We've got an integrator who is setting up a sample run between two hospital sites 5 km apart, over a built-up area. They want an electric multicopter that carries a tissue sample in a closed cargo box, with a stabilised camera so that the operator can check the pad. Plan on 40 aircraft a year. The load is 1 kg: a leakproof one-litre UN 3373 jar, 110 mm across (116 over the cap) and 118 tall. Lab staff must be able to take the sample away in its box. The pack gets swapped at each end, without tools. Their chargers are for 44.4 V and their energy plan assumes 1,250 W in hover. I want 17 minutes of that with the load on and a fifth of the charge left.

The pads are on roofs, so with the rotors turning it has to stay inside a 1.9 m circle. It's stored under a 700 mm shelf, and one person lifts it, so 15 kg at most, loaded. It flies out of sight over the mobile network, and one dead modem mustn't cut the link. One dead motor mustn't bring it down. If everything else fails, it has to sink at under 5 m/s, and a person on the ground must be able to trigger that even when the autopilot has hung. It will meet showers. The camera is their own module: 170 g, 62 x 77 x 50 mm, 12 V, two M3 holes 36 mm apart in its top. It has to look from straight down to the horizon and 120 degrees to either side, and hold the picture while the aircraft leans 15 degrees.

On the making side we have the usual: milling, turning, sheet metal, tube work, casting and moulding suppliers, plastic printing of several kinds, thermoforming, foam and rubber cutting, springs, finishing and board assembly.

---

**What the route asks for**

Five kilometres in 17 minutes needs only 4.9 m/s over the ground, so hovering sets the energy: 1,250 W x 0.283 h / 0.8 = 442 Wh. A 12-cell 10 Ah pack holds 444 Wh and weighs 2.38 kg.

My mass budget is 10.3 kg empty. With every metal piece at its drawn thickness I estimate 11.7 kg, so I size for that: 12.7 kg loaded, or 125 N. The two governing loads are a rotor pair at full thrust, 70 N, and the opening of the parachutes, 800 N at each attachment.

**Eight rotors inside the landing circle**

Four single rotors can't hold the aircraft level once one stops. Eight arms with 660 mm propellers need a motor radius of at least 862 mm, which makes 2.38 m over the tips. Eight arms with 467 mm propellers would fit and sweep as much area as four 660 mm discs, but they double the arms and clamps.

I put two 660 mm propellers on each of four arms, one above the other and turning in opposite directions. The tips then span about 1.66 m. Full thrust is 4 x 70 = 280 N, 2.2 times the weight. If one rotor stops, its arm needs 31 N at an even share and the partner gives about 35 N.

**Arms and pods**

An arm is 7075 tube, 30 x 0.8 mm, clamped at the hub. At full thrust the moment at the clamp's edge is 70 N x 0.397 m = 27.8 N m. Over a section modulus of 522 mm³ that is 53 MPa, and the motor rises about 2.6 mm. A 30 x 1 carbon tube would save some 25 g an arm. I keep aluminium, which takes the locating holes and the clamping without inserts.

Each arm lies between two milled clamp halves, held between a 2 mm hub plate and a 2 mm top plate by four M3 bolts. A screw's tip at the root and a grooved pin at the pod set the motor's angle. The arms rise 5 degrees outward.

A pod is two identical milled halves. Each carries a motor outside and a speed controller inside, so one part number serves all eight motors.

**Direct drive**

Hovering takes about 0.51 N m at 2,610 rpm: 8 x 0.51 x 273 rad/s = 1,110 W at the shafts, or about 1,310 W at 85% efficiency. Full thrust takes about 1.15 N m at 3,900 rpm. The motor is rated at 0.9 and peaks at 1.4, so full thrust is for short bursts. No gearing is needed.

The stator and magnet ring are a bought kit; we make the base, bell and shaft. Two 10 x 19 x 5 bearings are preloaded by a 55 N wave washer, above the roughly 35 N that a rotor pulls, so the shaft doesn't lift off its balls.

**A drum round the battery**

The heavy pack belongs near the middle, under the rotors. A 230 mm drum of 1 mm sheet, with a turned ring bonded into each end, joins floor and hub plate; four tie posts run beside the pack. An open frame of posts would need separate rain covers.

The pack slides out through an opening 142 mm high at the tail. It is held by two hook-and-loop straps, and the door by three thumb screws. The pack sits 12 mm aft to offset part of the camera's weight.

**Coming down without rotors**

One large canopy would want the middle of the roof, where the electronics are. Two canopies of 2.5 m² go in tubes at the sides, between the arms, about 40 mm clear of the propeller discs in plan. With both open the aircraft sinks at √(2 x 125 / (1.225 x 2.2 x 5)) = 4.3 m/s. With one it sinks at 6.1 m/s.

A spring under a push plate throws each canopy out. By its wire it gives about 0.413 N/mm, so 69 N over 167 mm of compression. Held by adhesive alone, a spring might follow its canopy out and fall onto someone below, so two turned clips under the seat's screws also reach over its end coil. A grooved pin on the plate is held by a sear. Sliding the sear takes 69 N x 0.15 x 2 faces x 13 mm = 0.27 N m; the servo is rated at 0.3 and peaks at 0.6.

Each bridle ends at an eye on a 6 mm 7075 bar, screwed to the drum ring 17.5 mm inboard. 800 N x 17.5 mm over the 64 mm³ left beside the screw hole is 220 MPa, under half of yield.

A separate trigger board with its own cell cuts the motor signals and works both servos. A hand-held transmitter reaches it directly, past the autopilot. Safety pins bar the sears on the ground.

**A box that leaves with the sample**

The lid stays on the aircraft, on four isolators. The tub hangs from it by two toggle latches with safety catches, drops clear of the lid and its pad and slides out to the rear. A side door would leave the box on the aircraft. The tub alone would leave only the jar closed, so each pad needs a second lid, which isn't in the model yet, with the same gasket, liner, pad and catch plates, which the tub's own latches shut. Screws with nuts close its four mount holes.

At the parachutes' 13 g, about 1.5 kg of tub and load pulls 190 N on two latches rated at 500 N each. Foam panels 10 mm thick line the box, two rings centre the jar and a pad presses on its cap.

**The camera at the nose**

Under the belly the box would block the view, so the camera hangs from a bracket ahead of the drum, on four damper balls. Three hollow-shaft motors turn pan, roll and tilt. The camera's centre lies 11 mm to one side of the roll axis and the tilt motor's 45 mm to the other: 170 x 11 against 40 x 45 g mm, nearly balanced. The motors are therefore left mainly with inertia, against 0.05 N m of rated torque.

**Power, signals and the stop**

Current runs from the pack through a 150 A plug, an arming plug and a 125 A fuse to a distribution board with a 20 A fuse for each motor. Full thrust draws about 105 A. The speed controllers' leads run inside the arms, through foam bungs. Two modems have separate antennas on one leg. The motor signals stay blocked from power-up until the hand transmitter frees them.

**Making forty a year**

- Flat plates are laser-cut 6061; the drum is rolled from a cut blank.
- Clamps, pods and leg brackets are milled, with their open sides facing the cutter.
- Housings, camera arms and skid joints are printed in PA12, which needs no tool and allows hollow shapes.
- Cap and tub are vacuum-formed ABS, so both need draft and an even wall.
- Arms, struts and skids are sawn tube.

**Building and servicing**

Motors go onto pod halves, and halves onto arms. Floor, drum, legs and launchers come next, then the hub plate with its board, the arms, top plate and electronics. Camera, battery, cap, box and propellers finish it. An arm comes out after its leads are unplugged, its locating screw is removed and four bolts are slackened.

**Check against the brief**

- Load 1 kg, jar size: met. The rings leave 111 mm for the jar's 110, and its 118 mm height squeezes the pad by 1.2 mm.
- 44.4 V: met. 1,250 W in hover: missed by calculation at 1,350, to be tested: 1,310 for the motors and up to 40 for electronics and lights. At least 0.7 kg net must come off the frame: 1,310 x (12.0 / 12.7)^1.5 = 1,200 W, plus the electronics.
- 17 minutes, a fifth left: missed by calculation, to be tested. At 1,350 W it comes to 0.8 x 444 / 1,350 = 0.263 h, or 15.8 minutes. The lighter frame, at 1,250 W with electronics, gets 17.0, which leaves no margin for an ageing pack, so more weight still must come off or the pack must hold more. The 5 km in wind: to be tested.
- 1.9 m circle: met, about 1.66 m.
- 700 mm shelf: met, 616 mm to the cap's knob.
- 15 kg: met, about 12.7 kg by estimate.
- One motor out: lift met in hover with about 40% to spare on that arm, 35 N against 25. At an even share it would have 12%, and the partner would need about 1.0 N m against 0.9 rated, so the autopilot must be set to ease that arm and its opposite to 25 N and give the others 37.5: 1.15 x 25 / 35 = 0.82 N m. The aircraft must still land soon; control and heating to be tested.
- Under 5 m/s: met by calculation at 4.3 with both canopies, their opening to be tested; missed at 6.1 if one fails. Each canopy must grow to 2.5 x (6.1 / 5)² = 3.7, say 3.8 m². That gives 4.9 on one alone, too close to trust without a drop test. The tubes grow with it, and eyes, bars and box mounts must be checked for 3.8 / 2.5 = 1.5 times the opening load.
- Trigger without the autopilot: to be tested. The hand transmitter needs no autopilot in flight, but the autopilot wakes the trigger board before take-off. After that only a reported landing or the hand transmitter puts the board back to sleep, so it stays awake when the autopilot hangs. The transmitter's range isn't fixed yet: it must cover the route from where that person stands.
- Two modems: met in hardware, each with its own antenna and lead to the autopilot; the link with one dead is to be tested. Pack swap without tools: met, with three thumb screws, two straps and a plug.
- Sample taken away in its box: met only once each pad has its loose lid.
- Camera: angles met, though skids, legs and launchers cross the picture to the sides. That stays open: the nose bracket must carry the camera clear of them, or the integrator must say whether the pad can still be checked. Pan 150 degrees each way, roll 35, tilt from 20 past straight down to 30 above level. That covers a 15 degree lean; steadiness is to be tested. The module's size, 12 V supply and two M3 holes 36 mm apart: met as drawn.
- Showers: to be tested. The door has no gasket and the bells are open, so I claim no IP rating. If water gets in at the door, it must have a gasket.

Weak spots: the skids are meant for gentle landings, and the box is only 23 mm off the ground, so under the canopies the box takes the blow. Longer legs must take it; the shelf allows 80 mm, and their strength has to be worked out. The 11 g speed controllers are light for sealed 12-cell units, and their heat needs a test; if they run too hot, the pods must take larger ones. The push plates fly out with the canopies and nothing ties them, so they may fall onto someone below. Each needs a cord from its windows to the bridle.

**Next**

1. Work out the lighter frame, the larger canopies with their tubes and mounts, and the longer legs, and draw them into the model that follows, which has none of the three yet.
2. Hold its release until all three are done, the tests above are passed, the camera's view and the hand transmitter's range are settled, each push plate has its cord and each pad has its loose lid.

design.py (build123d, millimetres) builds the pieces and their assembly, and ends with product, the parts list, where each made piece names the folder of its shop programs. Its other words: bodies: what moves as one, the first standing still; joins: how the copies of a body hold; joints: a tree, each at 0 in the pose drawn; after: joints that move first; holds_by: the pair that keeps a setting, or hand, or load; loose: taken away before the rest moves; loops: pins that close a linkage; springs: their two ends; cables: drawn only; order: each copy with the way it comes from, and how far; show: about six seconds of the product at work; comes_out: pulls right out; along: threaded on before the wire is fixed; carries: the load of its use; yearly: how many are made in a year; spec: the ratings, loads, sizes and flows of such a product; drives: what moves each axis; tools: tool points with their payload; balances: it walks, flies, swims or balances. Part 1 of 4:

FILE: design.py
"""Medical delivery multicopter: four arms, eight coaxial rotors, two parachutes, a camera gimbal and a cargo box."""

import math

from build123d import *


UP = (Align.CENTER, Align.CENTER, Align.MIN)
DOWN = (Align.CENTER, Align.CENTER, Align.MAX)
BOTH = (1, -1)

# Holes for fasteners
M2, M3, M4, M5 = 2, 3, 4, 5
M2_CLEAR, M3_CLEAR, M4_CLEAR, M5_CLEAR = 2.4, 3.4, 4.5, 5.5
M3_SINK = 6.8  # for an ISO 10642 head
CLINCH_HOLE = 4.2
PILOT, SMALL_PILOT = 2.3, 1.7  # for tapping screws 2.9 and 2.2
DOWEL_D, DOWEL_L = 3, 5  # grooved pin ISO 8746
LEAD = 0.3  # lead-in chamfers
PRINT_PLAY = 0.3  # on the diameter of a printed seat

# Drum, floor and battery door
PLATE_T = 2
DRUM_D, DRUM_T = 230, 1
FLOOR_Z, HUB_Z = 248, 416  # undersides of the floor and of the lower hub plate
DRUM_Z = FLOOR_Z + PLATE_T
DRUM_H = HUB_Z - DRUM_Z
HATCH_ANGLE, HATCH_H = 64, 142  # the opening behind the door
DOOR_ANGLE, DOOR_H, DOOR_T = 92, 162, 0.8
DOOR_TAB_ANGLE, DOOR_TAB_H = 66, 30  # the tab reaches round to the left canister
DOOR_CORNER, DOOR_EDGE = 2, 0.25  # radii of its corners and cut edges, which a hand meets
DOOR_HOLES = [(-61, 0), (41, 55), (41, -55)]  # angle from the tail and height
THUMB_D, THUMB_H, THUMB_L = 12, 2.5, 6  # the door's thumb screws
RING_D, RING_BORE, RING_H, RING_FLANGE, RING_WALL = 227.8, 208, 10, 4, 1.5
RING_SCREW_R, RING_SCREW_SPREAD = 108.5, 12
RING_SCALLOP_W, RING_LUG = 14, 9  # the flange is cut back between its screws, from so many degrees beside them
POST_D, POST_X, POST_Y, POST_TAP = 7, 45, 72, 12  # tie posts
FLOOR_CABLE_D, FLOOR_CABLE_Y, TONGUE_SLOT_W, TONGUE_SLOT_L = 12, 95, 18, 12
ARMING_R, ARMING_ANGLE, ARMING_PITCH, ARMING_FLANGE_T, ARMING_KEY_H = 100, 215, 34, 3, 22  # the arming plug, under the floor's rim

# Battery and main fuse
PACK_L, PACK_W, PACK_H, PACK_X = 165, 65, 116, -12  # it lies aft, to balance the gimbal
TRAY_T, TRAY_L, TRAY_W, TRAY_H, TRAY_BEND = 1, 163, 70, 26, 1.5
TRAY_ENDS, TRAY_TAB_W, TRAY_TAB_H, TRAY_TAB_SLOT_Z = 170, 32, 12, 7.5  # the tabs stop the pack and take the long strap
TRAY_SCREW_X, TRAY_SCREW_Y = 60, 20
PAD_T, PAD_HOLE = 3, 8
STRAP_W, STRAP_T, STRAP_X, STRAP_SLOT_Z = 20, 1, -60, 16  # both straps close at the hatch
FUSE_AT, FUSE_L, FUSE_W, FUSE_H, FUSE_FOOT, FUSE_PITCH, FUSE_STUDS = (2, -56), 52, 22, 20, 3, 62, 30
MAIN_PLUG, MAIN_PLUG_X, MAIN_PITCH, MAIN_LEAD_D = (13, 26, 56), -74, 13, 7  # 150 A plug and socket, mated, on leads of 10 mm2; it lies under the long strap, at the hatch

# Hub
HUB_D, HUB_HOLE, HUB_WINDOW_D, HUB_WINDOW_R = 238, 84, 34, 82
TOP_PLATE_D, TOP_HOLE, TOP_SCALLOP_R, TOP_SCALLOP_D = 212, (92, 60), 122, 100
CLAMP_R, CLAMP_H, CLAMP_L, CLAMP_W = 80, 19, 45, 46  # CLAMP_H: from a plate to the arm's axis
CLAMP_CHEEK, CLAMP_SPINE, CLAMP_GAP, CLAMP_CORNER = 9, 16, 1, 4
CLAMP_BOLT_X, CLAMP_BOLT_Y = 18, 19.5
HUB_TOP = HUB_Z + PLATE_T
TOP_PLATE_Z = HUB_TOP + 2 * CLAMP_H

# Arms
ARM_ANGLES, DIHEDRAL = (45, 135, 225, 315), 5
ARM_D, ARM_WALL, ARM_L, ARM_TAIL = 30, 0.8, 393, 23  # ARM_TAIL: inboard of the clamp's middle
ARM_REACH = 419  # from the clamp's middle to the motor axis
GROMMET_D, GROMMET_T, GROMMET_AT, GROMMET_FOOT = 40, 6, 33, 22.5  # foam that fills the cap's notch
BUNG_D, BUNG_T, BUNG_SLOT = 29, 4, (22, 3.2)  # foam in both ends of an arm: it keeps water out and the leads off the edge

# Motor pods
POD_D, POD_FACE, POD_ROOM, POD_RIM_D, POD_ROOM_D = 88, 7, 4, 82, 79  # heights from the parting
EAR_D, EAR_POST_D, OUTER_EAR, INNER_EAR = 9, 7, (39, 28), (-39, 34)
SOCKET_END, SOCKET_STOP, SOCKET_W, SOCKET_D, SOCKET_GAP = -78, -46, 50, 34, 0.4
SOCKET_BOLT_X, SOCKET_BOLT_Y, SOCKET_DOWEL_X = (-56, -68), 20.5, -62
SOCKET_BLEND, POD_BLEND, POD_FILLET, BELL_ROOM_D = 14, 4, 3, 89
POD_WAY_W, POD_VENT_R, POD_VENT_W, POD_VENT_ARC, POD_VENTS = 24, 31.5, 11, 50, (0, 180, 270)
LIGHT_T, LIGHT_ARC, LIGHT_WAY = 2.5, 246, 5
ESC_L, ESC_W, ESC_H, ESC_Y = 32, 16, 5, 26  # beside the motor's screws

# Motors; heights from the mounting face
MOTOR_D, MOTOR_H = 87, 22
BEARING_D, BEARING_BORE, BEARING_W, BEARING_SPLIT = 19, 10, 5, 12.9  # 6800
LOWER_BEARING_Z, UPPER_BEARING_Z, BEARING_SHOULDER_D, BEARING_PRESS = 1, 11, 17, 0.01
SPACER_D, SPACER_BORE, SPACER_L = 12.5, 10.1, 4.9  # between the inner rings; 0.1 short, so that the preload passes the balls
BASE_D, BASE_T, BASE_PILOT_D, BASE_PILOT_H, BASE_SHOULDER_D = 48, 4.5, 24, 2, 33
BASE_SCALLOP_R, BASE_SCALLOP_D, MOTOR_PCD = 30, 26, 40
STATOR_D, STATOR_BORE, STATOR_Z, STATOR_H, TEETH = 80, 30, 8, 8, 36
YOKE_D, YOKE_BORE, STATOR_HUB_D, SPOKES, SPOKE_W = 58, 52, 35, 6, 4
COIL_L, COIL_W, COIL_H = 9.5, 4.4, 13
MAGNETS, MAGNET_W, MAGNET_T, MAGNET_H = 42, 5, 2, 9
FLUX_BORE, FLUX_Z, FLUX_H = 85, 7, 12
BELL_SPIGOT_Z, BELL_WEB_Z, BELL_RECESS_D = 17.5, 20.5, 82
BELL_HUB_D, BELL_HUB_Z, BELL_NOSE_D = 28, 17, 12.5
BELL_SEAT_D, BELL_SEAT_Z, BELL_CONE_D, BELL_CONE_Z, BELL_EDGE = 34, 24.5, 56, 23.5, 0.8
VENT_R, VENT_L, VENT_W = 35, 10, 3
SHAFT_BORE, SHAFT_FOOT, SHAFT_TOP, SHAFT_PRESS, SHAFT_SLIDE = 5, -3.2, 31, 0.045, 0.01
SHAFT_WEB = (8, 12)  # shuts the bore against rain
SHAFT_HEAD_D, SHAFT_HEAD_Z, SHAFT_HEAD_H, PILOT_PLAY = 13, 23, 1.4, 0.05
CLIP_GROOVE_D, CLIP_GROOVE_W, CLIP_T = 9.6, 1.1, 1  # DIN 471 10 x 1
WAVE_D, WAVE_BORE, WAVE_T, WAVE_FREE, WAVE_SET = 12.8, 10.2, 0.25, 4.1, 2  # wave washer, free and fitted: it preloads both bearings with more than a rotor's thrust
WAVE_TURNS, WAVES, WAVE_GAP, WAVE_DRAWN = 5, 3.5, 0.03, WAVE_SET + 0.3

# Propellers; each row of a blade is radius, chord, thickness, angle
PROP_HUB_D, PROP_HUB_H, PROP_PCD = 34, 8, 20
BLADE = [(12, 18, 6.5, 0), (30, 25, 6.5, 5), (50, 36, 5.5, 13), (80, 52, 4.5, 19), (120, 60, 4, 16), (170, 56, 3.2, 11.5), (230, 45, 2.5, 8.5), (285, 32, 1.8, 7), (315, 21, 1.3, 6), (330, 9, 0.8, 6)]
AEROFOIL = [(-0.55, 0.05), (-0.2, 0.42), (0.2, 0.55), (0.4, 0.3), (0.45, 0), (0.4, -0.25), (0.2, -0.42), (-0.2, -0.28), (-0.55, -0.05)]  # in chords and thicknesses
WASHER_D, WASHER_T, WASHER_SPIGOT = 28, 2.5, 1
PROP_ANGLES = (45, 45, 60, 30, 55, 55, 70, 20)  # upper and lower of each arm, from the arm

# Cap
CAP_D, CAP_Z, CAP_H, CAP_WALL, CAP_CROWN = 238, 424.5, 159.5, 1.5, 0.6  # CAP_CROWN: taken off the top, as a seat for the knob
# The cap is a rain hood: its rim squeezes its seal from 10 to 6.5, but the two small notches stay open round their leads
CAP_ARM_Z, CAP_ARM_W = 16, 37  # the notches squeeze the foam round the arms from 5 to 3.5
CAP_SUNK = 6  # the ellipse's middle lies under the rim, for draft
CAP_NOTCH_W, CAP_NOTCH_H, CAP_NOTCH_ANGLES = 8, 9, (0, 210)  # for the gimbal's and the antenna's leads
SEAL_D, SEAL_BORE, SEAL_T = 239, 224, 10
KNOB_D, KNOB_H, KNOB_NECK_D, KNOB_FOOT_D, KNOB_FOOT_H, KNOB_TAP = 18, 31, 12, 14, 12, 13
CAP_POST_D, CAP_STUD_L = 8, 12
KNOB_WASHER_T, KNOB_WASHER_SET = 1, 0.85  # free and squeezed; it seals the hole and keeps the knob from shaking loose
TOMMY_D, TOMMY_DOWN = 3, 10  # cross holes to tighten the round posts by

# Avionics
DECK_D, DECK_RISE, DECK_POST_R = 144, 40, 62
DECK_SCALLOP_R, DECK_SCALLOP_D = 84, 68  # they let a key reach the inner clamp bolts
DECK_Z = TOP_PLATE_Z + PLATE_T + DECK_RISE
PILOT_L, PILOT_W, PILOT_H, PILOT_FOOT, PILOT_HOLE_X, PILOT_HOLE_Y = 86, 44, 20, 3, 38, 17
DAMPER_D, DAMPER_H = 10, 10
RADIO_L, RADIO_W, RADIO_H, RADIO_Y, RADIO_SCREW_X = 60, 34, 14, 38, 22
TRIGGER_L, TRIGGER_W, TRIGGER_X, TRIGGER_HOLE_X, TRIGGER_HOLE_Y, TRIGGER_RISE = 48, 38, 33, 20, 15, 10
CELL_L, CELL_W, CELL_H, CELL_X, CELL_STRAP_W = 42, 25, 12, -32, 10
BOARD_T, BOARD_HOLE, BOARD_CORNER = 1.6, 3.2, 3
POWER_L, POWER_HOLE_R, POWER_DROP = 130, 54, 20
POWER_Z = HUB_Z - POWER_DROP - BOARD_T
TERMINAL_X, TERMINAL_Y, TERMINAL_HOLE = 30, -54, 5.3  # the bolts of the main leads: plus in front, minus behind
PALM_W, PALM_T, PALM_REACH, BARREL_D, BARREL_L = 10, 1.5, 11, 8, 18  # their cable lugs
ARM_PLUG_X, ARM_PLUG_Y, SIGNAL_PLUG = (8, 24), 24, (33, 8)
SUPPLY_PLUG_Y, GIMBAL_PLUG, LINK_PLUG = 35, (52, -12), (52, 12)
CELL_PLUG, STOP_PLUG, STATUS_PLUG, SERVO_PLUG, RECEIVER_PLUG = (-20, 4), (20, 4), (10, 14.5), (-9, 14), (8, -14)  # on the trigger board
XT30, XT30_PITCH, XT30_HOLE = (5.2, 10.2, 20), 5, 1.8  # plug and socket, mated

# Satellite antenna
MAST_AT, MAST_D, MAST_WALL, MAST_L, MAST_FOOT = 58, 6, 1, 126, 19  # MAST_AT: along the arm from the clamp's middle
MAST_CLAMP_D, MAST_CLAMP_W, MAST_SOCKET_D, MAST_SOCKET_H, MAST_EAR_Y, MAST_EAR_H, MAST_SLIT = 37, 16, 16, 42, 23, 14, 1.5  # the mast rings at 70 Hz, above the rotors' top speed
PUCK_D, PUCK_H, PUCK_STEM_D, PUCK_STEM_H = 55, 12, 10, 14

# Landing gear
SKID_D, SKID_WALL, SKID_L, SKID_Y, SKID_Z = 12, 2, 486, 229, 30
BALL_D, BALL_X, BALL_WALL = 46, 273, 2.5
FOOT_NECK_D, FOOT_NECK_X, FOOT_SLEEVE_X, FOOT_L, FOOT_VENT = 23, 17, 46, 61, 7
SLEEVE_D, TEE_L, TEE_SOCKET_D, TEE_H, TEE_WEB_T, TEE_WEB_R = 16, 138, 20, 34, 5, 22
STRUT_D, STRUT_WALL, STRUT_L, STRUT_X, STRUT_FOOT, SPLAY = 16, 1, 225, 33, 8, 14
TEE_BOLTS, TEE_BOSS_D, TOP_BOLT = (15, 27), 7, 213  # along the strut from the skid
BRACKET_T, BRACKET_LOW, BRACKET_TOP = 5, 230, 262
TONGUE_D, TONGUE_Y, TONGUE_SCREW, COLLAR_D, COLLAR_HOLE, BRACKET_FILLET = 60, 112, (14, 90), 64, 24, 4
PRONG_W, PRONG_ROOT = 20, (15, 122)  # two prongs lead a leg's moment from the tongue to the tie posts
LEG_SOCKET_W, LEG_SOCKET_Y, STAY_BOSS_D = 20, (171, 180), 8
RANGER_L, RANGER_W, RANGER_H, RANGER_Y, RANGER_SCREW_X, RANGER_LENS_D = 34, 22, 46, 172, 11, 13
ANTENNA_D, ANTENNA_L, ANTENNA_NECK_D, ANTENNA_NECK_L, ANTENNA_X, ANTENNA_OUT, ANTENNA_FOOT = 13, 180, 9, 24, 54, 11, 50
SMA_D, SMA_L = 8, 18
BRIDGE_H, BRIDGE_WALL, BRIDGE_WEB, BRIDGES = 8, 2, 3, (84, 124)
RECEIVER_L, RECEIVER_W, RECEIVER_H, RECEIVER_FOOT = 32, 12, 62, 70

# Parachute launchers
CAN_D, CAN_WALL, CAN_Y, CAN_L = 58, 1, 152, 200
CAN_MOUTH_D, CAN_MOUTH_ANGLE, CAN_MOUTH_BLEND = 57, 15, 2  # lead-in to ISO 3601-2, wider than the lid's ring in its groove
CAN_EDGE = 0.2  # radius on the edges of both ends
HOUSING_H, HOUSING_WALL, HOUSING_FLOOR, HOUSING_SCREW, HOUSING_HOLE = 59, 2, 3, (14, -21), 16
STAY_D, STAY_X, STAY_Y, STAY_STUD, STAY_TAP, LUG_T = 5, 27, 187, 6, 8, 5
BAND_Z, BAND_H, BAND_WALL, BAND_FOOT, BAND_FOOT_D = 438, 14, 2.5, (24, 126), 9
BOSS_D = 8  # round a tapping screw
# The launcher's inside; heights from the top of its housing
SEAT_FLANGE, SEAT_SPIGOT, SEAT_FLOOR, SEAT_RIM, SEAT_SCREW = 2, 2, 1, 10, (-5, 13.4)
SEAT_BORE, SEAT_MOUTH, SEAT_STEP, SEAT_FUNNEL = 39.5, 53, 4, 12
SEAT_VENT_D, SEAT_VENT_R, SEAT_VENT_ANGLES = 9, 11.5, (0, 60, 180, 300)  # air follows the push plate through them
ANVIL_D, ANVIL_Z = 10, -6.5
SPRING_D, SPRING_WIRE, SPRING_COILS, SPRING_FITTED, SPRING_FREE = 39, 2.3, 12, 48, 215
SPRING_CLIP_D, SPRING_CLIP_T, SPRING_CLIP_FOOT_D, SPRING_CLIP_FOOT = 9, 0.8, 5.4, 2.5  # under a seat screw's head; its rim reaches over the spring's end coil
PUSH_D, PUSH_T, PUSH_SPIGOT_D, PUSH_SPIGOT, PUSH_BOSS_D, PUSH_BOSS = 55.4, 4, 33.5, 3, 14, 14
PUSH_SKIRT, PUSH_BORE = 16, 52.4  # the skirt keeps the plate square in the tube
PUSH_WINDOWS, PUSH_WINDOW_D, PUSH_WINDOW_R = 6, 7, 11.5
PIN_D, PIN_PRESS, PIN_HEAD_D, PIN_HEAD_H, PIN_NECK_D, PIN_NECK_H, PIN_NOSE, PIN_POINT = 6, 0.08, 10, 1.5, 3.5, 3.5, 3, 1.5
SEAR_T, SEAR_ARM, SEAR_HUB_D, SEAR_R, SEAR_SLOT, SEAR_SPAN, SEAR_SWING = 1.5, 13, 15, 18, 3.9, (-14, 22), 70
SEAR_FLOAT, SEAR_HOLE = 0.75, 3.2  # it floats so far each way on two shoulder screws, and so bears on the anvil alone
SHOULDER_D, SHOULDER_HEAD_D, SHOULDER_HEAD_H = 3, 5, 1.5
SAFETY_D, SAFETY_L, SAFETY_Y, SAFETY_HEAD, SAFETY_RING_D, SAFETY_RING_WIRE = 3, 60, -9.3, 6, 16, 1.2  # the safety pin bars the sear's way
HORN_D, HORN_T, HORN_SCREW_Y, HORN_STEM_D = 13, 2.5, 4, 5
SERVO_L, SERVO_W, SERVO_H, SERVO_NOSE, SERVO_DROP, SERVO_EAR_DROP, SERVO_EAR_T, SERVO_PITCH = 23, 12, 24, 6, 4.5, 8, 2, 28
CANOPY_D, LID_D, LID_H, LID_DOME, LID_WALL, LID_GROOVE_D, LID_GROOVE_W = 54, 55.5, 16, 4, 2, 52.8, 2.7
LID_SINK = 10  # how deep the lid sits in the tube
LID_RING_BORE, LID_RING_CORD = 52, 2
BRIDLE_D, BRIDLE_HOLE, BRIDLE_ANGLE, BRIDLE_Z = 3, 3.5, -48, 13  # it leaves the lid sideways, just over the tube
HANK_D, HANK_L, HANK_TURNS = 14, 48, 5  # the bridle's slack, tied to the tube over its band
EYE_R, EYE_D, EYE_WIRE, EYE_COLLAR_D, EYE_COLLAR_H, EYE_SHANK = 126, 20, 4, 11, 2, 14
ANCHOR_ANGLE, ANCHOR_W, ANCHOR_T, ANCHOR_HEEL_R = 72, 14, 6, 75  # the bar that carries the eye, screwed to hub plate and drum ring

# Camera gimbal
GIMBAL_X, GIMBAL_Z = 203, 263  # where its three axes meet
NOSE_W, NOSE_CHEEK, NOSE_SKIN, NOSE_FOOT_T = 56, 4, 2.5, 8
NOSE_SIDE = [(121, 418), (121, 472), (133, 472), (160, 455), (216, 404), (216, 394), (168, 394), (148, 418)]
NOSE_WINDOWS = [[(157, 450), (157, 426), (203, 408)], [(127, 430), (127, 440), (137, 440), (147, 430)]]
NOSE_SCREW_X, NOSE_SCREW_Y, NOSE_TAB_END = (127, 141), 18, 147
NOSE_RING_D, NOSE_RING_BORE, NOSE_RING_Z, NOSE_RING_T = 62, 40, 394, 8
HANGER_L, HANGER_R = 20, 25.5
BALL_DAMPER_D, BALL_DAMPER_H, BALL_DAMPER_LIP, BALL_DAMPER_BORE = 14, 10, 11, 4  # four lie between the lobes of two gimbal plates
GIMBAL_PLATE_D, LOBE_D, LOBE, GIMBAL_WAY = 60, 16, (36, 22), 8
UPPER_PLATE_Z = NOSE_RING_Z - HANGER_L - PLATE_T
GIMBAL_PLATE_Z = UPPER_PLATE_Z - BALL_DAMPER_H - PLATE_T
DRIVER_L, DRIVER_W, DRIVER_H, DRIVER_LIFT = 44, 26, 12, 6
AXIS_D, AXIS_H, AXIS_FOOT, AXIS_PCD, AXIS_BORE, AXIS_TAP = 28, 18, 5, 18, 6, 4  # the three gimbal motors
PAN_DISC_D, PAN_DISC_T, YOKE_T, YOKE_W, YOKE_BEND, ROLL_X = 52, 12, 5, 18, 24, -49  # ROLL_X: the roll motor's turning face
YOKE_BEAM_T = 8
CAMERA_L, CAMERA_H, CAMERA_Y, CAMERA_STEP, CAMERA_WALL = 62, 50, (-31, 2, 46), 14, 3
CAMERA_SCREWS = [(0, -16), (0, 20)]
LENS_D, LENS_X, LENS_H, HEAT_LENS_D = 30, 9, 3, 18

# Cargo box
BOX_L, BOX_W, BOX_CORNER, BOX_WALL, BOX_Z, BOX_TOP = 260, 222, 10, 1.6, 23, 195
TUB_TOP, LID_Z, TUB_FILLET = 161.6, 163.7, 7
TUB_DRAFT = 1  # the walls lean in towards the bottom
LIP_H, LIP_INSET, RIB_H, RIB_T, MOUNT_BOSS_D, MOUNT_SEAT_T = 8, 2.4, 7, 2, 18, 4
GASKET_T, GASKET_W, LINER_T, LINER_H, LINER_LIFT, LINER_HOLE = 3, 3.2, 10, 122, 6, 10
LATCH_Z, TUB_SWELL = 151, 0.3  # TUB_SWELL: the formed wall's free side stands up to so much proud, and the latches with it
LATCH_PAD_L, LATCH_PAD_W, LATCH_PAD_T = 30, 20, 8  # behind a latch, for its screws
BUFFER_D, BUFFER_H, BUFFER_STUD, BOX_POST_D, BOX_POST_STUD = 15, 15, 10, 10, 16
JAR_D, JAR_H, JAR_CAP_D, JAR_CAP_H, NEST_D, NEST_RINGS = 110, 118, 116, 20, 150, 2  # the sample container and the rings that centre it
JAR_PAD_D, JAR_PAD_T = 80, 25  # under the lid; it presses on the jar's cap

# Toggle latch 60 x 20 and its catch plate
LATCH_L, LATCH_W, LATCH_T, LATCH_REACH, LATCH_WIRE, LATCH_SWING = 60, 20, 1, 22, 2.5, 130
LATCH_PIVOT, LATCH_BAIL_Z, LATCH_R, LATCH_THROW, LATCH_PIN, LATCH_TAIL, LATCH_HOLES = 7, 5, 5.5, 6, 3, 33, (-10, -28)
CATCH_L, CATCH_HOOK, CATCH_HOLE_X, CATCH_PITCH = 13.4, 10, 8, 11
TRIP_AT, TRIP_W, TRIP_BOSS, TRIP_PIN, TRIP_SWING = (-19, 3.5), 6, 2, 1.5, 20  # the latch's sprung safety catch hooks over the lever, through a slot
TRIP_SIDE, TRIP_SLOT = [(-20.5, 3.5), (-18, 3.5), (-17.5, 17), (-22.5, 13.2), (-22.5, 12.6), (-20.5, 12.6)], (-20.7, -12.5)


def polar(r, angle):
    return (r * math.cos(math.radians(angle)), r * math.sin(math.radians(angle)))


def corners(x, y):
    return [(x, y), (-x, y), (-x, -y), (x, -y)]


def pair(x, y):
    return [(x, y), (-x, y)]


def circle_of(r, count, start=0):
    return [polar(r, start + 360 / count * k) for k in range(count)]


def turned(points, angle):
    return [tuple(Vector(x, y).rotate(Axis.Z, angle))[:2] for x, y in points]


def both_sides(points):
    return points + turned(points, 180)


# Hole patterns that two pieces share
RING_SCREWS = [polar(RING_SCREW_R, a + s * RING_SCREW_SPREAD) for a in (90, 270, 0, 180) for s in (-1, 1)]  # the first four also hold the legs
POSTS = corners(POST_X, POST_Y)
TRAY_SCREWS = corners(TRAY_SCREW_X, TRAY_SCREW_Y)
CLAMP_BOLTS = [p for a in ARM_ANGLES for p in turned([(CLAMP_R + x, y) for x, y in corners(CLAMP_BOLT_X, CLAMP_BOLT_Y)], a)]
POWER_SCREWS = circle_of(POWER_HOLE_R, 4)
ARM_PLUGS = [(sx * x, sy * ARM_PLUG_Y) for sx, sy in corners(1, 1) for x in ARM_PLUG_X[::sx * sy]]  # upper and lower of each arm
TERMINALS = pair(TERMINAL_X, TERMINAL_Y)
EYE_AT, ANCHOR_SCREW, ANCHOR_HEEL = [polar(r, ANCHOR_ANGLE) for r in (EYE_R, RING_SCREW_R, ANCHOR_HEEL_R)]
RING_HOLES = RING_SCREWS + both_sides([polar(RING_SCREW_R, -ANCHOR_ANGLE)])  # the upper ring is turned over
DECK_POSTS = circle_of(DECK_POST_R, 4)
PILOT_SCREWS = corners(PILOT_HOLE_X, PILOT_HOLE_Y)
TRIGGER_SCREWS = corners(TRIGGER_HOLE_X, TRIGGER_HOLE_Y)
NOSE_SCREWS = [(x, s * NOSE_SCREW_Y) for x in NOSE_SCREW_X for s in BOTH]
POD_BOLTS = [(x, s * y) for x, y in (OUTER_EAR, INNER_EAR, *[(x, SOCKET_BOLT_Y) for x in SOCKET_BOLT_X]) for s in BOTH]
MOTOR_SCREWS = circle_of(MOTOR_PCD / 2, 4, 45)
PROP_SCREWS = circle_of(PROP_PCD / 2, 4, 45)
HANGERS = circle_of(HANGER_R, 4, 45)
AXIS_SCREWS = circle_of(AXIS_PCD / 2, 4, 45)
SERVO_X = SEAR_ARM + SERVO_NOSE - SERVO_L / 2
SERVO_SCREWS = [(SERVO_X + s * SERVO_PITCH / 2, 0) for s in BOTH]
SEAT_SCREWS = [(SEAT_SCREW[0], s * SEAT_SCREW[1]) for s in BOTH]
SEAT_VENTS = [polar(SEAT_VENT_R, a) for a in SEAT_VENT_ANGLES]
HORN_SCREWS = [(0, s * HORN_SCREW_Y) for s in BOTH]

# Sizes that follow from the others
LEG = Pos(0, SKID_Y, SKID_Z) * Rot(SPLAY, 0, 0)  # z runs up the struts
BRACKET_Z = FLOOR_Z - BRACKET_T
STAY_L = FLOOR_Z + HOUSING_H - LUG_T - BRACKET_TOP
PUSH_Z = SEAT_FLOOR + SPRING_FITTED
SEAR_Z = ANVIL_Z - SEAR_T
HORN_Z = SEAR_Z - SEAR_FLOAT
SERVO_TOP = HORN_Z - SERVO_DROP
SERVO_EAR_Z = SERVO_TOP - SERVO_EAR_DROP
SAFETY = Pos(0, SAFETY_Y, SEAR_Z + SEAR_T / 2)
CLIP_Z = LOWER_BEARING_Z - WAVE_SET - CLIP_T
CAN_TOP = SEAT_FLANGE + CAN_L
CAN_BORE = CAN_D - 2 * CAN_WALL
CAN_THROAT_Z = CAN_L - (CAN_MOUTH_D - CAN_BORE) / 2 / math.tan(math.radians(CAN_MOUTH_ANGLE))  # where the lead-in meets the bore
CANOPY_L = CAN_TOP - LID_SINK - PUSH_Z - PUSH_T
CAP_POST_L = CAP_Z + CAP_H - CAP_WALL - DECK_Z - PLATE_T
BOX_POST_L = BRACKET_Z - BOX_TOP - BUFFER_H
PAN_Z = GIMBAL_PLATE_Z - AXIS_H - GIMBAL_Z  # the pan motor's turning face, above the axes' meeting point
TILT_Y = CAMERA_Y[0] - YOKE_T - AXIS_H  # the tilt motor's mounting face
PACK_Z = TRAY_T + PAD_T
PLUG_TOP = PACK_Z + PACK_H + STRAP_T + MAIN_PLUG[0]
OVER_PLUG = [(PACK_X - MAIN_PLUG_X + s * MAIN_PLUG[1] / 2, PLUG_TOP) for s in BOTH]
TUB_LEAN = math.tan(math.radians(TUB_DRAFT))
LINER_INSET = BOX_WALL + LINER_T + (TUB_TOP - BOX_Z) * TUB_LEAN
LINER_L, LINER_W = BOX_L - 2 * LINER_INSET, BOX_W - 2 * LINER_INSET
CATCH_Z = LATCH_Z + LATCH_REACH - LATCH_WIRE - LATCH_BAIL_Z * TUB_LEAN
FUSE_SCREWS = [(FUSE_AT[0] + s * FUSE_PITCH / 2, FUSE_AT[1]) for s in BOTH]
ARMING = Rot(0, 0, ARMING_ANGLE) * Pos(ARMING_R, 0, 0) * Rot(0, 0, 90)
ARMING_SCREWS = turned([(ARMING_R, s * ARMING_PITCH / 2) for s in BOTH], ARMING_ANGLE)


def holes(points, d):
    """Round holes in the sketch that is being drawn."""
    with BuildSketch() as sketch:
        with Locations(*points):
            Circle(d / 2)
    return sketch.sketch


def half_section(points):
    """A profile of (radius, height) points, for a revolve about z."""
    with BuildSketch(Plane.XZ) as sketch:
        with BuildLine():
            Polyline(*points, close=True)
        make_face()
    return sketch.sketch


def round_edges(part, d, z):
    """The circular edges about the z axis of diameter d at height z."""
    return [e for e in part.edges().filter_by(GeomType.CIRCLE) if abs(2 * e.radius - d) < 1e-3 and (e.arc_center - Vector(0, 0, z)).length < 1e-3]


def corners_near(sketch, points):
    return [sketch.vertices().sort_by_distance((x, y, 0))[0] for x, y in points]


def plain_tube(d, wall, length):
    with BuildPart() as tube:
        with BuildSketch():
            Circle(d / 2)
            Circle(d / 2 - wall, mode=Mode.SUBTRACT)
        extrude(amount=length)
    return tube.part


# ---- Drum and floor

def make_floor():
    with BuildPart() as floor:
        with BuildSketch():
            Circle(DRUM_D / 2)
            add(holes(RING_SCREWS + ARMING_SCREWS + FUSE_SCREWS + both_sides(pair(*TONGUE_SCREW)) + [(PACK_X + x, y) for x, y in TRAY_SCREWS], M3_CLEAR), mode=Mode.SUBTRACT)
            add(holes(POSTS, M4_CLEAR), mode=Mode.SUBTRACT)
            add(holes(both_sides([(0, FLOOR_CABLE_Y)]), FLOOR_CABLE_D), mode=Mode.SUBTRACT)
            with Locations(ARMING):
                RectangleRounded(MAIN_PLUG[1] + 0.6, MAIN_PLUG[0] + 0.6, 1, mode=Mode.SUBTRACT)
            with Locations((PACK_X, 0)):
                SlotOverall(2 * TRAY_SCREW_X - 16, 2 * TRAY_SCREW_Y + 10, mode=Mode.SUBTRACT)  # the tray covers it
        extrude(amount=PLATE_T)
    return floor.part


def wedge(start, end, height):
    """A sector between two angles from the tail that reaches past the drum, centred on z = 0."""
    with BuildPart() as sector:
        with BuildSketch():
            Polygon((0, 0), polar(DRUM_D, 180 + start), polar(DRUM_D, 180 + end), align=None)
        extrude(amount=height / 2, both=True)
    return sector.part


DOOR_SCREWS = [Rot(0, 0, 180 + angle) * Pos(DRUM_D / 2, 0, z) * Rot(0, 90, 0) for angle, z in DOOR_HOLES]


def make_drum():
    with BuildPart() as drum:
        Cylinder(DRUM_D / 2, DRUM_H)
        Cylinder(DRUM_D / 2 - DRUM_T, DRUM_H, mode=Mode.SUBTRACT)
        add(wedge(-HATCH_ANGLE / 2, HATCH_ANGLE / 2, HATCH_H), mode=Mode.SUBTRACT)
        with Locations(*DOOR_SCREWS):
            Cylinder(CLINCH_HOLE / 2, 4 * DRUM_T, mode=Mode.SUBTRACT)
    return drum.part


def make_battery_door():
    with BuildPart() as door:
        add(wedge(-DOOR_ANGLE / 2, DOOR_ANGLE / 2, DOOR_H))
        add(wedge(-DOOR_TAB_ANGLE, 0, DOOR_TAB_H))
        Cylinder(DRUM_D / 2 + DOOR_T, DOOR_H, mode=Mode.INTERSECT)
        Cylinder(DRUM_D / 2, DOOR_H, mode=Mode.SUBTRACT)
        fillet(door.edges().group_by(SortBy.LENGTH)[0], DOOR_CORNER)
        fillet(door.faces().sort_by(SortBy.AREA)[-2:].edges(), DOOR_EDGE)
        with Locations(*DOOR_SCREWS):
            Cylinder(M3_CLEAR / 2, 4 * DRUM_T, mode=Mode.SUBTRACT)
    return door.part


def make_drum_ring():
    with BuildPart() as ring:
        Cylinder(RING_D / 2, RING_H, align=UP)
        Hole(RING_BORE / 2)
        with Locations((0, 0, RING_H)):
            Hole(RING_D / 2 - RING_WALL, RING_H - RING_FLANGE)
        chamfer(round_edges(ring, RING_D, RING_H), LEAD)
        with BuildSketch():
            for start, end in ((-RING_SCREW_SPREAD, RING_SCREW_SPREAD), (RING_SCREW_SPREAD, ANCHOR_ANGLE), (180 - ANCHOR_ANGLE, 180 - RING_SCREW_SPREAD)):
                with PolarLocations(0, 2):
                    SlotArc(Edge.make_circle(RING_BORE / 2, start_angle=start + RING_LUG, end_angle=end - RING_LUG), RING_SCALLOP_W)
        extrude(amount=RING_FLANGE, mode=Mode.SUBTRACT)
        with Locations(*RING_HOLES):
            Hole(M3 / 2)
    return ring.part


def make_tie_post():
    with BuildPart() as post:
        Cylinder(POST_D / 2, DRUM_H, align=UP)
        chamfer(post.edges().filter_by(GeomType.CIRCLE), LEAD)
        with Locations(Pos(0, 0, DRUM_H), Rot(180, 0, 0)):
            Hole(M4 / 2, POST_TAP)
    return post.part


def make_battery_tray():
    with BuildPart() as tray:
        for plane, across, width, height, length, slot in (
            (Plane.YZ, Plane.XZ, TRAY_W, TRAY_H, TRAY_L, (STRAP_X, STRAP_SLOT_Z)),  # the sides
            (Plane.XZ, Plane.YZ, TRAY_ENDS, TRAY_TAB_H, TRAY_TAB_W, (0, TRAY_TAB_SLOT_Z)),  # the end tabs
        ):
            with BuildSketch(plane):
                RectangleRounded(width, 2 * height, TRAY_BEND + TRAY_T, align=(Align.CENTER, Align.MIN))
                with Locations((0, TRAY_T)):
                    RectangleRounded(width - 2 * TRAY_T, 2 * height, TRAY_BEND, align=(Align.CENTER, Align.MIN), mode=Mode.SUBTRACT)
                Rectangle(width, height, align=(Align.CENTER, Align.MIN), mode=Mode.INTERSECT)
            extrude(amount=length / 2, both=True)
            with BuildSketch(across):
                with Locations(slot):
                    SlotCenterToCenter(STRAP_W + 1, 3 * STRAP_T)
            extrude(amount=width, both=True, mode=Mode.SUBTRACT)
        with Locations(*TRAY_SCREWS):
            Hole(M3_CLEAR / 2)
    return tray.part


def make_battery_pad():
    with BuildPart() as pad:
        with BuildSketch():
            RectangleRounded(TRAY_L, PACK_W - 3, 3)
            add(holes(TRAY_SCREWS, PAD_HOLE), mode=Mode.SUBTRACT)
        extrude(amount=PAD_T)
    return pad.part


def make_battery():
    with BuildPart() as pack:
        Box(PACK_L, PACK_W, PACK_H, align=UP)
        fillet(pack.edges().filter_by(Axis.X), 4)
    return pack.part


def make_battery_strap(pack, tray, slot_z, over=()):
    """Over a pack and a tray of these widths, and over the corners of what lies on the pack; the part that is turned back on itself is left out"""
    top = PACK_Z + PACK_H
    with BuildSketch() as held:
        Polygon((-pack / 2, 0), (pack / 2, 0), (pack / 2, top), *over, (-pack / 2, top), align=None)
    with BuildPart() as strap:
        with BuildSketch(Plane.YZ):
            offset(held.sketch, STRAP_T)
            with Locations((0, slot_z - STRAP_T)):
                Rectangle(2 * tray, 2 * top, align=(Align.CENTER, Align.MIN), mode=Mode.INTERSECT)
                Rectangle(tray + 2 * STRAP_T, 1.5 * STRAP_T + 1, align=(Align.CENTER, Align.MIN))  # its ends pass through the tray's slots
            add(held.sketch, mode=Mode.SUBTRACT)
        extrude(amount=STRAP_W / 2, both=True)
    return strap.part


def make_main_fuse():
    """A bolt-down fuse in its covered holder."""
    with BuildPart() as holder:
        with BuildSketch():
            SlotCenterToCenter(FUSE_PITCH, FUSE_W / 2)
            add(holes(pair(FUSE_PITCH / 2, 0), M3_CLEAR), mode=Mode.SUBTRACT)
        extrude(amount=FUSE_FOOT)
        with BuildSketch():
            RectangleRounded(FUSE_L, FUSE_W, 3)
        extrude(amount=FUSE_H)
    return holder.part


# ---- Hub and arms

def make_hub_plate():
    with BuildPart() as plate:
        with BuildSketch():
            Circle(HUB_D / 2)
            with Locations((NOSE_TAB_END, 0)):
                RectangleRounded(NOSE_TAB_END, NOSE_W - 2 * NOSE_CHEEK, 5, align=(Align.MAX, Align.CENTER))  # carries the gimbal
            RectangleRounded(2 * BAND_FOOT[0] + 12, 2 * BAND_FOOT[1] + 12, 6)  # carries the canister bands
            add(holes(both_sides([(0, CAN_Y)]), CAN_D + 2), mode=Mode.SUBTRACT)
            Circle(HUB_HOLE / 2, mode=Mode.SUBTRACT)
            add(holes(circle_of(HUB_WINDOW_R, 4), HUB_WINDOW_D), mode=Mode.SUBTRACT)
            add(holes(RING_SCREWS + POWER_SCREWS + NOSE_SCREWS + corners(*BAND_FOOT) + both_sides([ANCHOR_SCREW, ANCHOR_HEEL]), M3_CLEAR), mode=Mode.SUBTRACT)
            add(holes(POSTS, M4_CLEAR), mode=Mode.SUBTRACT)
            add(holes(CLAMP_BOLTS, CLINCH_HOLE), mode=Mode.SUBTRACT)
        extrude(amount=PLATE_T)
    return plate.part


def make_top_plate():
    with BuildPart() as plate:
        with BuildSketch() as outline:
            Circle(TOP_PLATE_D / 2)
            add(holes(circle_of(TOP_SCALLOP_R, 4), TOP_SCALLOP_D), mode=Mode.SUBTRACT)
            fillet([v for v in outline.vertices() if min(abs(v.X), abs(v.Y)) > 1 and Vector(v).length > TOP_PLATE_D / 2 - 1], 4)
            SlotOverall(*TOP_HOLE, rotation=90, mode=Mode.SUBTRACT)
            add(holes(circle_of(CLAMP_R, 4, 45), ARM_D), mode=Mode.SUBTRACT)
            add(holes(CLAMP_BOLTS + DECK_POSTS + PILOT_SCREWS, M3_CLEAR), mode=Mode.SUBTRACT)
        extrude(amount=PLATE_T)
    return plate.part


def make_arm_clamp():
    """The upper half; turned over about y it is the lower one."""
    slant = Rot(0, -DIHEDRAL, 0)
    with BuildPart() as clamp:
        with BuildSketch(Plane.XY.offset(CLAMP_H)):
            RectangleRounded(CLAMP_L, CLAMP_W, 2)
            with Locations(*both_sides([(0, (CLAMP_SPINE + CLAMP_W) / 2)])):
                RectangleRounded(CLAMP_L - 2 * CLAMP_CHEEK, CLAMP_W, CLAMP_CORNER, mode=Mode.SUBTRACT)
        extrude(amount=-2 * CLAMP_H)
        split(bisect_by=Plane(slant).offset(CLAMP_GAP / 2))
        with Locations(slant):
            Cylinder(ARM_D / 2, 2 * CLAMP_L, rotation=(0, 90, 0), mode=Mode.SUBTRACT)
        Hole(M3 / 2)  # for the screw whose tip locates the arm
        with Locations(*corners(CLAMP_BOLT_X, CLAMP_BOLT_Y)):
            Hole(M3_CLEAR / 2)
    return clamp.part


ARM_HOLES = [place * Pos(0, 0, ARM_D / 2) for place in (Rot(0, DIHEDRAL, 0), Pos(ARM_REACH + SOCKET_DOWEL_X, 0, 0))]  # they set the motor axis upright
ARM_HOLE_D = DOWEL_D + 0.1


def make_arm():
    with BuildPart() as arm:
        with BuildSketch(Plane.YZ.offset(-ARM_TAIL)):
            Circle(ARM_D / 2)
            Circle(ARM_D / 2 - ARM_WALL, mode=Mode.SUBTRACT)
        extrude(amount=ARM_L)
        with Locations(*ARM_HOLES):
            Cylinder(ARM_HOLE_D / 2, ARM_D / 2, mode=Mode.SUBTRACT)
    return arm.part


def make_arm_grommet():
    """Its foot, at +x, stands on the hub plate."""
    with BuildPart() as grommet:
        with BuildSketch():
            Circle(GROMMET_D / 2)
            Rectangle(GROMMET_FOOT, GROMMET_D, align=(Align.MIN, Align.CENTER))
            Circle(ARM_D / 2, mode=Mode.SUBTRACT)
        extrude(amount=GROMMET_T)
    return grommet.part


def make_arm_bung():
    with BuildPart() as bung:
        with BuildSketch():
            Circle(BUNG_D / 2)
            SlotOverall(*BUNG_SLOT, rotation=90, mode=Mode.SUBTRACT)
        extrude(amount=BUNG_T)
    return bung.part


# ---- Pods and motors

def make_pod_half():
    """Two alike clamp the arm; each carries one motor outside and its speed controller inside."""
    with BuildPart() as pod:
        with BuildSketch() as outline:
            Circle(POD_D / 2)
            with Locations((SOCKET_END, 0)):
                RectangleRounded(-SOCKET_END, SOCKET_W, 2, align=(Align.MIN, Align.CENTER))
            for s in BOTH:
                for x, y in (OUTER_EAR, INNER_EAR):
                    with Locations(Pos(x, s * y) * Rot(0, 0, math.degrees(math.atan2(s * y, x))) * Pos(-EAR_D, 0)):
                        SlotCenterToCenter(2 * EAR_D, EAR_D)
                Polygon((INNER_EAR[0] - SOCKET_BLEND, 0), (INNER_EAR[0] - SOCKET_BLEND, s * SOCKET_W / 2), (INNER_EAR[0] - EAR_D / 4, s * (INNER_EAR[1] + EAR_D / 4)), (0, 0), align=None)
            fillet([v for v in outline.vertices() if abs(Vector(v).length - POD_D / 2) < 1e-3 and abs(v.Y) > 1], POD_BLEND)
            fillet(corners_near(outline, [(INNER_EAR[0] - SOCKET_BLEND, s * SOCKET_W / 2) for s in BOTH]), SOCKET_BLEND)
        extrude(amount=POD_FACE)
        with BuildSketch(Plane.YZ.offset(SOCKET_END)) as hump:
            Circle(SOCKET_D / 2)
            Rectangle(SOCKET_W - 4, 2 * POD_FACE)
            fillet([v for v in hump.vertices() if abs(v.Y - POD_FACE) < 1e-3 and abs(v.X) < SOCKET_D / 2], POD_FILLET)
            split(bisect_by=Plane.XZ, keep=Keep.BOTTOM)
        extrude(amount=-SOCKET_END)
        with Locations((0, 0, POD_FACE)):
            Cylinder(BELL_ROOM_D / 2, SOCKET_D, align=UP, mode=Mode.SUBTRACT)
        with BuildSketch():  # groove for the light strip
            with BuildLine():
                CenterArc((0, 0), POD_RIM_D / 2 + EAR_D, -LIGHT_ARC / 2 + 6, LIGHT_ARC - 12)
            trace(line_width=2 * EAR_D)
            for s in BOTH:
                with Locations(Rot(0, 0, s * (LIGHT_ARC / 2 - 6)) * Pos(POD_RIM_D / 2 + EAR_D, 0)):
                    Circle(EAR_D)
            add(holes([(OUTER_EAR[0], s * OUTER_EAR[1]) for s in BOTH], EAR_POST_D), mode=Mode.SUBTRACT)
        extrude(amount=POD_ROOM, mode=Mode.SUBTRACT)
        with BuildSketch():  # room for the speed controllers, and the way to the arm
            Circle(POD_ROOM_D / 2)
            Rectangle(-SOCKET_END, POD_WAY_W, align=(Align.MAX, Align.CENTER))
            Rectangle(POD_D, LIGHT_WAY, align=(Align.MIN, Align.CENTER))
        extrude(amount=POD_ROOM, mode=Mode.SUBTRACT)
        with BuildSketch():  # the gap that the socket's bolts draw shut
            with Locations((SOCKET_STOP, 0)):
                Rectangle(POD_D, POD_D, align=(Align.MAX, Align.CENTER))
        extrude(amount=SOCKET_GAP, mode=Mode.SUBTRACT)
        with BuildPart(mode=Mode.SUBTRACT) as seat:
            with BuildSketch(Plane.YZ.offset(SOCKET_STOP)):
                Circle(ARM_D / 2)
            extrude(amount=SOCKET_END)
            fillet(seat.faces().sort_by(Axis.X)[-1].edges(), POD_FILLET)
        with BuildSketch():
            Circle(BASE_PILOT_D / 2)
            for angle in POD_VENTS:
                SlotArc(Edge.make_circle(POD_VENT_R, start_angle=angle - POD_VENT_ARC / 2, end_angle=angle + POD_VENT_ARC / 2), POD_VENT_W)
        extrude(amount=POD_FACE, mode=Mode.SUBTRACT)
        with Locations(*[Pos(x, y, POD_ROOM) * Rot(180, 0, 0) for x, y in MOTOR_SCREWS]):
            CounterSinkHole(M3_CLEAR / 2, M3_SINK / 2, counter_sink_angle=90)
        with Locations(*POD_BOLTS):
            Hole(M3_CLEAR / 2)
        with Locations((SOCKET_DOWEL_X, 0)):
            Hole(DOWEL_D / 2)
    return pod.part


def make_light_strip():
    with BuildPart() as strip:
        with BuildSketch(Plane.XZ.rotated((0, 0, -LIGHT_ARC / 2 + 4))):
            with Locations((POD_RIM_D / 2, 0)):
                Rectangle(LIGHT_T, 2 * POD_ROOM - 0.4, align=(Align.MIN, Align.CENTER))
        revolve(axis=Axis.Z, revolution_arc=LIGHT_ARC - 8)
    return strip.part


def make_speed_controller():
    """Potted in resin, which also insulates its back."""
    with BuildPart() as esc:
        Box(ESC_L, ESC_W, ESC_H, align=DOWN)
        fillet(esc.edges().filter_by(Axis.Z), 2)
    return esc.part


def make_motor_base():
    top = STATOR_Z + STATOR_H
    with BuildPart() as base:
        with BuildSketch():
            Circle(BASE_D / 2)
            add(holes(circle_of(BASE_SCALLOP_R, 4), BASE_SCALLOP_D), mode=Mode.SUBTRACT)
            add(holes(MOTOR_SCREWS, M3), mode=Mode.SUBTRACT)
        extrude(amount=BASE_T)
        Cylinder((BASE_PILOT_D - PILOT_PLAY) / 2, BASE_PILOT_H, align=DOWN)
        Cylinder(BASE_SHOULDER_D / 2, STATOR_Z, align=UP)
        Cylinder((STATOR_BORE - PILOT_PLAY) / 2, top, align=UP)
        with Locations((0, 0, top)):
            CounterBoreHole(BEARING_SHOULDER_D / 2, (BEARING_D - BEARING_PRESS) / 2, top - UPPER_BEARING_Z)
        with Locations((0, 0, LOWER_BEARING_Z + BEARING_W)):
            Cylinder((BEARING_D - BEARING_PRESS) / 2, top, align=DOWN, mode=Mode.SUBTRACT)
        chamfer(base.edges().group_by(Axis.Z)[0] + base.edges().group_by(Axis.Z)[-1], LEAD)
    return base.part


def make_stator():
    with BuildPart() as stator:
        with BuildSketch(Plane.XY.offset(STATOR_Z)):
            Circle(YOKE_D / 2)
            Circle(YOKE_BORE / 2, mode=Mode.SUBTRACT)
            with PolarLocations(0, SPOKES):
                Rectangle(YOKE_BORE / 2 + 1, SPOKE_W, align=(Align.MIN, Align.CENTER))
            Circle(STATOR_HUB_D / 2)
            Circle(STATOR_BORE / 2, mode=Mode.SUBTRACT)
            with PolarLocations(STATOR_D / 2 - 0.1, TEETH):
                Rectangle(STATOR_D / 2 - YOKE_D / 2 + 1, COIL_W, align=(Align.MAX, Align.CENTER))
        extrude(amount=STATOR_H)
        with Locations((0, 0, STATOR_Z + STATOR_H / 2)):
            with PolarLocations((YOKE_D + COIL_L) / 2 + 0.5, TEETH):
                Box(COIL_L, COIL_W, COIL_H)
    return stator.part


def make_magnet_ring():
    with BuildPart() as ring:
        with BuildSketch(Plane.XY.offset(FLUX_Z)):
            Circle(MOTOR_D / 2)
            Circle(FLUX_BORE / 2, mode=Mode.SUBTRACT)
        extrude(amount=FLUX_H)
        with Locations((0, 0, STATOR_Z + STATOR_H / 2)):
            with PolarLocations(FLUX_BORE / 2 - MAGNET_T, MAGNETS):
                Box(MAGNET_T + 0.2, MAGNET_W, MAGNET_H, align=(Align.MIN, Align.CENTER, Align.CENTER))
    return ring.part

def make_motor_bell():
    nose, rim, spigot = UPPER_BEARING_Z + BEARING_W, FLUX_Z + FLUX_H, (FLUX_BORE - PILOT_PLAY) / 2
    with BuildPart() as bell:
        revolve(half_section([
            (0, nose), (BELL_NOSE_D / 2, nose), (BELL_NOSE_D / 2, BELL_HUB_Z), (BELL_HUB_D / 2, BELL_HUB_Z), (BELL_HUB_D / 2, BELL_WEB_Z),
            (BELL_RECESS_D / 2, BELL_WEB_Z), (BELL_RECESS_D / 2, BELL_SPIGOT_Z), (spigot, BELL_SPIGOT_Z), (spigot, rim), (MOTOR_D / 2, rim), (MOTOR_D / 2, MOTOR_H),
            (BELL_CONE_D / 2, MOTOR_H), (BELL_SEAT_D / 2, BELL_CONE_Z), (BELL_SEAT_D / 2, BELL_SEAT_Z), (0, BELL_SEAT_Z)]), Axis.Z)
        with Locations((0, 0, BELL_SEAT_Z)):
            CounterBoreHole(BEARING_BORE / 2, SHAFT_HEAD_D / 2 + 0.25, BELL_SEAT_Z - SHAFT_HEAD_Z)
        chamfer(round_edges(bell, MOTOR_D, MOTOR_H), BELL_EDGE)
        chamfer(round_edges(bell, 2 * spigot, BELL_SPIGOT_Z), LEAD)
        with BuildSketch():
            with PolarLocations(VENT_R, TEETH):
                SlotOverall(VENT_L, VENT_W)
            add(holes(PROP_SCREWS, M3))
        extrude(amount=BELL_SEAT_Z, mode=Mode.SUBTRACT)
    return bell.part


def make_motor_shaft():
    with BuildPart() as shaft:
        for d, low, high in (
            (BEARING_BORE - SHAFT_SLIDE, SHAFT_FOOT, SHAFT_HEAD_Z),  # seats of two 6800 bearings, ground g5: it slides in by hand
            (BEARING_BORE + SHAFT_PRESS, BELL_HUB_Z, SHAFT_HEAD_Z),  # pressed into the bell
            (SHAFT_HEAD_D, SHAFT_HEAD_Z, SHAFT_HEAD_Z + SHAFT_HEAD_H),
            (BEARING_BORE - PILOT_PLAY, SHAFT_HEAD_Z, SHAFT_TOP),  # the 10 mm pilot of a standard propeller
        ):
            with Locations((0, 0, low)):
                Cylinder(d / 2, high - low, align=UP)
        chamfer(shaft.edges().group_by(Axis.Z)[0] + shaft.edges().group_by(Axis.Z)[-1], LEAD)
        with BuildSketch(Plane.XY.offset(CLIP_Z)):
            Circle(BEARING_BORE)
            Circle(CLIP_GROOVE_D / 2, mode=Mode.SUBTRACT)
        extrude(amount=CLIP_GROOVE_W, mode=Mode.SUBTRACT)
        for z, way_out in zip(SHAFT_WEB, (DOWN, UP)):
            with Locations((0, 0, z)):
                Cylinder(SHAFT_BORE / 2, SHAFT_TOP, align=way_out, mode=Mode.SUBTRACT)
    return shaft.part


def make_bearing_spacer():
    return plain_tube(SPACER_D, (SPACER_D - SPACER_BORE) / 2, SPACER_L)


def make_circlip():
    inner, lug, back, gap, wide = CLIP_GROOVE_D / 2, 3.3, 1.8, 2.4, 3
    with BuildPart() as ring:
        with BuildSketch():
            with Locations((0, 0.2 * back)):
                Circle(inner + 0.8 * back)
            with Locations(*pair((gap + wide) / 2, -0.6 * inner)):
                Rectangle(wide, inner + lug, align=(Align.CENTER, Align.MAX))
            Circle(inner + lug, mode=Mode.INTERSECT)
            Circle(inner, mode=Mode.SUBTRACT)
            Rectangle(gap, inner + 2 * lug, align=(Align.CENTER, Align.MAX), mode=Mode.SUBTRACT)
            add(holes(pair((gap + wide) / 2, -6), 1.5), mode=Mode.SUBTRACT)
        extrude(amount=CLIP_T)
    return ring.part


def wave_height(turn):
    """The wave washer's underside, so many turns from its start; the outer crests of the two end turns lie level."""
    pitch, top = WAVE_DRAWN / WAVE_TURNS, WAVE_DRAWN - WAVE_T
    low = min(pitch * (turn - 0.5), top) if turn > 1 else 0
    high = max(pitch * (turn + 0.5) - WAVE_T - WAVE_GAP, 0) if turn < WAVE_TURNS - 1 else top
    return low + (high - low) * math.sin(math.pi * WAVES * turn) ** 2


def make_wave_washer():
    """Flat wire, wound crest to crest; it stands a little higher than it sits"""
    turns = [a / 360 for a in range(0, 360 * WAVE_TURNS + 1, 10)]
    rims = [Edge.make_spline([(*polar(d / 2, 360 * turn), wave_height(turn)) for turn in turns], parameters=turns) for d in (WAVE_BORE, WAVE_D)]
    with BuildPart() as washer:
        extrude(Face.make_surface_from_curves(*rims), amount=WAVE_T, dir=(0, 0, 1))
    return washer.part


def make_propeller(hand):
    """hand 1 turns anticlockwise, seen from above; -1 clockwise."""
    with BuildPart() as blade:
        for r, chord, thick, angle in BLADE:
            with BuildSketch(Plane.YZ.offset(r).rotated((hand * angle, 0, 0))):
                with BuildLine():
                    skin = Spline(*[(hand * u * chord, v * thick) for u, v in AEROFOIL])
                    Line(skin @ 1, skin @ 0)
                make_face()
        loft()
    with BuildPart() as propeller:
        Cylinder(PROP_HUB_D / 2, PROP_HUB_H)
        with PolarLocations(0, 2):
            add(blade.part)
        Hole(BEARING_BORE / 2)
        with Locations(*PROP_SCREWS):
            Hole(M3_CLEAR / 2)
    return propeller.part


def make_propeller_washer():
    with BuildPart() as washer:
        Cylinder(WASHER_D / 2, WASHER_T, align=UP)
        Cylinder(BEARING_BORE / 2 - PILOT_PLAY, WASHER_SPIGOT, align=DOWN)
        chamfer(washer.edges().group_by(Axis.Z)[0] + washer.edges().group_by(Axis.Z)[-1], LEAD)
        Hole(SHAFT_BORE / 2)
        with Locations(*PROP_SCREWS):
            Hole(M3_CLEAR / 2)
    return washer.part


# ---- Cap and avionics

def dome(inset):
    """The cap's solid form, so far inside its outer face."""
    with BuildPart() as form:
        with BuildSketch(Plane.XZ):
            with Locations((0, -CAP_SUNK)):
                Ellipse(CAP_D / 2 - inset, CAP_SUNK + CAP_H + CAP_CROWN - inset)
            Rectangle(CAP_D, CAP_H - inset, align=(Align.MIN, Align.MIN), mode=Mode.INTERSECT)
        revolve(axis=Axis.Z)
    return form.part


def make_cap():
    with BuildPart() as cap:
        add(dome(0))
        add(dome(CAP_WALL), mode=Mode.SUBTRACT)
        Hole(M5_CLEAR / 2)
        for angles, width, height in ((ARM_ANGLES, CAP_ARM_W, CAP_ARM_Z + CAP_ARM_W / 2), (CAP_NOTCH_ANGLES, CAP_NOTCH_W, CAP_NOTCH_H)):
            with BuildSketch(*[Plane.YZ.rotated((0, 0, angle)) for angle in angles]):
                SlotOverall(2 * height, width, rotation=90)
            extrude(amount=CAP_D, mode=Mode.SUBTRACT)
    return cap.part


def make_cap_seal():
    """It lies between two arms."""
    with BuildPart() as seal:
        with BuildSketch():
            Circle(SEAL_D / 2)
            Circle(SEAL_BORE / 2, mode=Mode.SUBTRACT)
            with Locations((GROMMET_D / 2, GROMMET_D / 2)):
                Rectangle(SEAL_D, SEAL_D, align=(Align.MIN, Align.MIN), mode=Mode.INTERSECT)
        extrude(amount=SEAL_T)
    return seal.part


def side_seal(shift, keep):
    """On each side an anchor bar parts the seal in two."""
    with BuildPart() as seal:
        add(make_cap_seal())
        split(bisect_by=Plane.XZ.rotated((0, 0, ANCHOR_ANGLE - ARM_ANGLES[0])).offset(shift), keep=keep)
    return seal.part


def make_short_seal():
    return side_seal(ANCHOR_W / 2, Keep.TOP)


def make_long_seal():
    return side_seal(-ANCHOR_W / 2, Keep.BOTTOM)


def stud_post(d, length, stud, stud_l, tap, tap_l, tommy=False):
    """A round post with a tapped hole at its foot and a stud on top, which has a relief for the threading tool."""
    relief, relief_w = STUD_RELIEFS[stud]
    with BuildPart() as post:
        Cylinder(d / 2, length, align=UP)
        with Locations((0, 0, length)):
            Cylinder(relief / 2, relief_w, align=UP)
        with Locations((0, 0, length + relief_w)):
            Cylinder(stud / 2, stud_l - relief_w, align=UP)
        chamfer(post.edges().group_by(Axis.Z)[0] + post.edges().group_by(Axis.Z)[-1], LEAD)
        with Locations(Rot(180, 0, 0)):
            Hole(tap / 2, tap_l)
        if tommy:
            with Locations(Pos(0, 0, length - TOMMY_DOWN) * Rot(0, 90, 0)):
                Hole(TOMMY_D / 2)
    return post.part


STUD_RELIEFS = {M3: (2.3, 1.5), M4: (3, 2), M5: (3.9, 2)}
CAP_POST = (CAP_POST_D, CAP_POST_L, M5, CAP_STUD_L, M4, POST_TAP)
BOX_POST = (BOX_POST_D, BOX_POST_L, M4, BOX_POST_STUD, M4, POST_TAP)
STAY = (STAY_D, STAY_L, M3, STAY_STUD, M3, STAY_TAP)


def make_cap_post():
    return stud_post(*CAP_POST, tommy=True)


def make_cap_knob():
    with BuildPart() as knob:
        Cylinder(KNOB_FOOT_D / 2, KNOB_FOOT_H, align=UP)
        Cylinder(KNOB_NECK_D / 2, KNOB_H - KNOB_D / 2, align=UP)
        with Locations((0, 0, KNOB_H - KNOB_D / 2)):
            Sphere(KNOB_D / 2)
        with Locations(Rot(180, 0, 0)):
            Hole(M5 / 2, KNOB_TAP)
    return knob.part
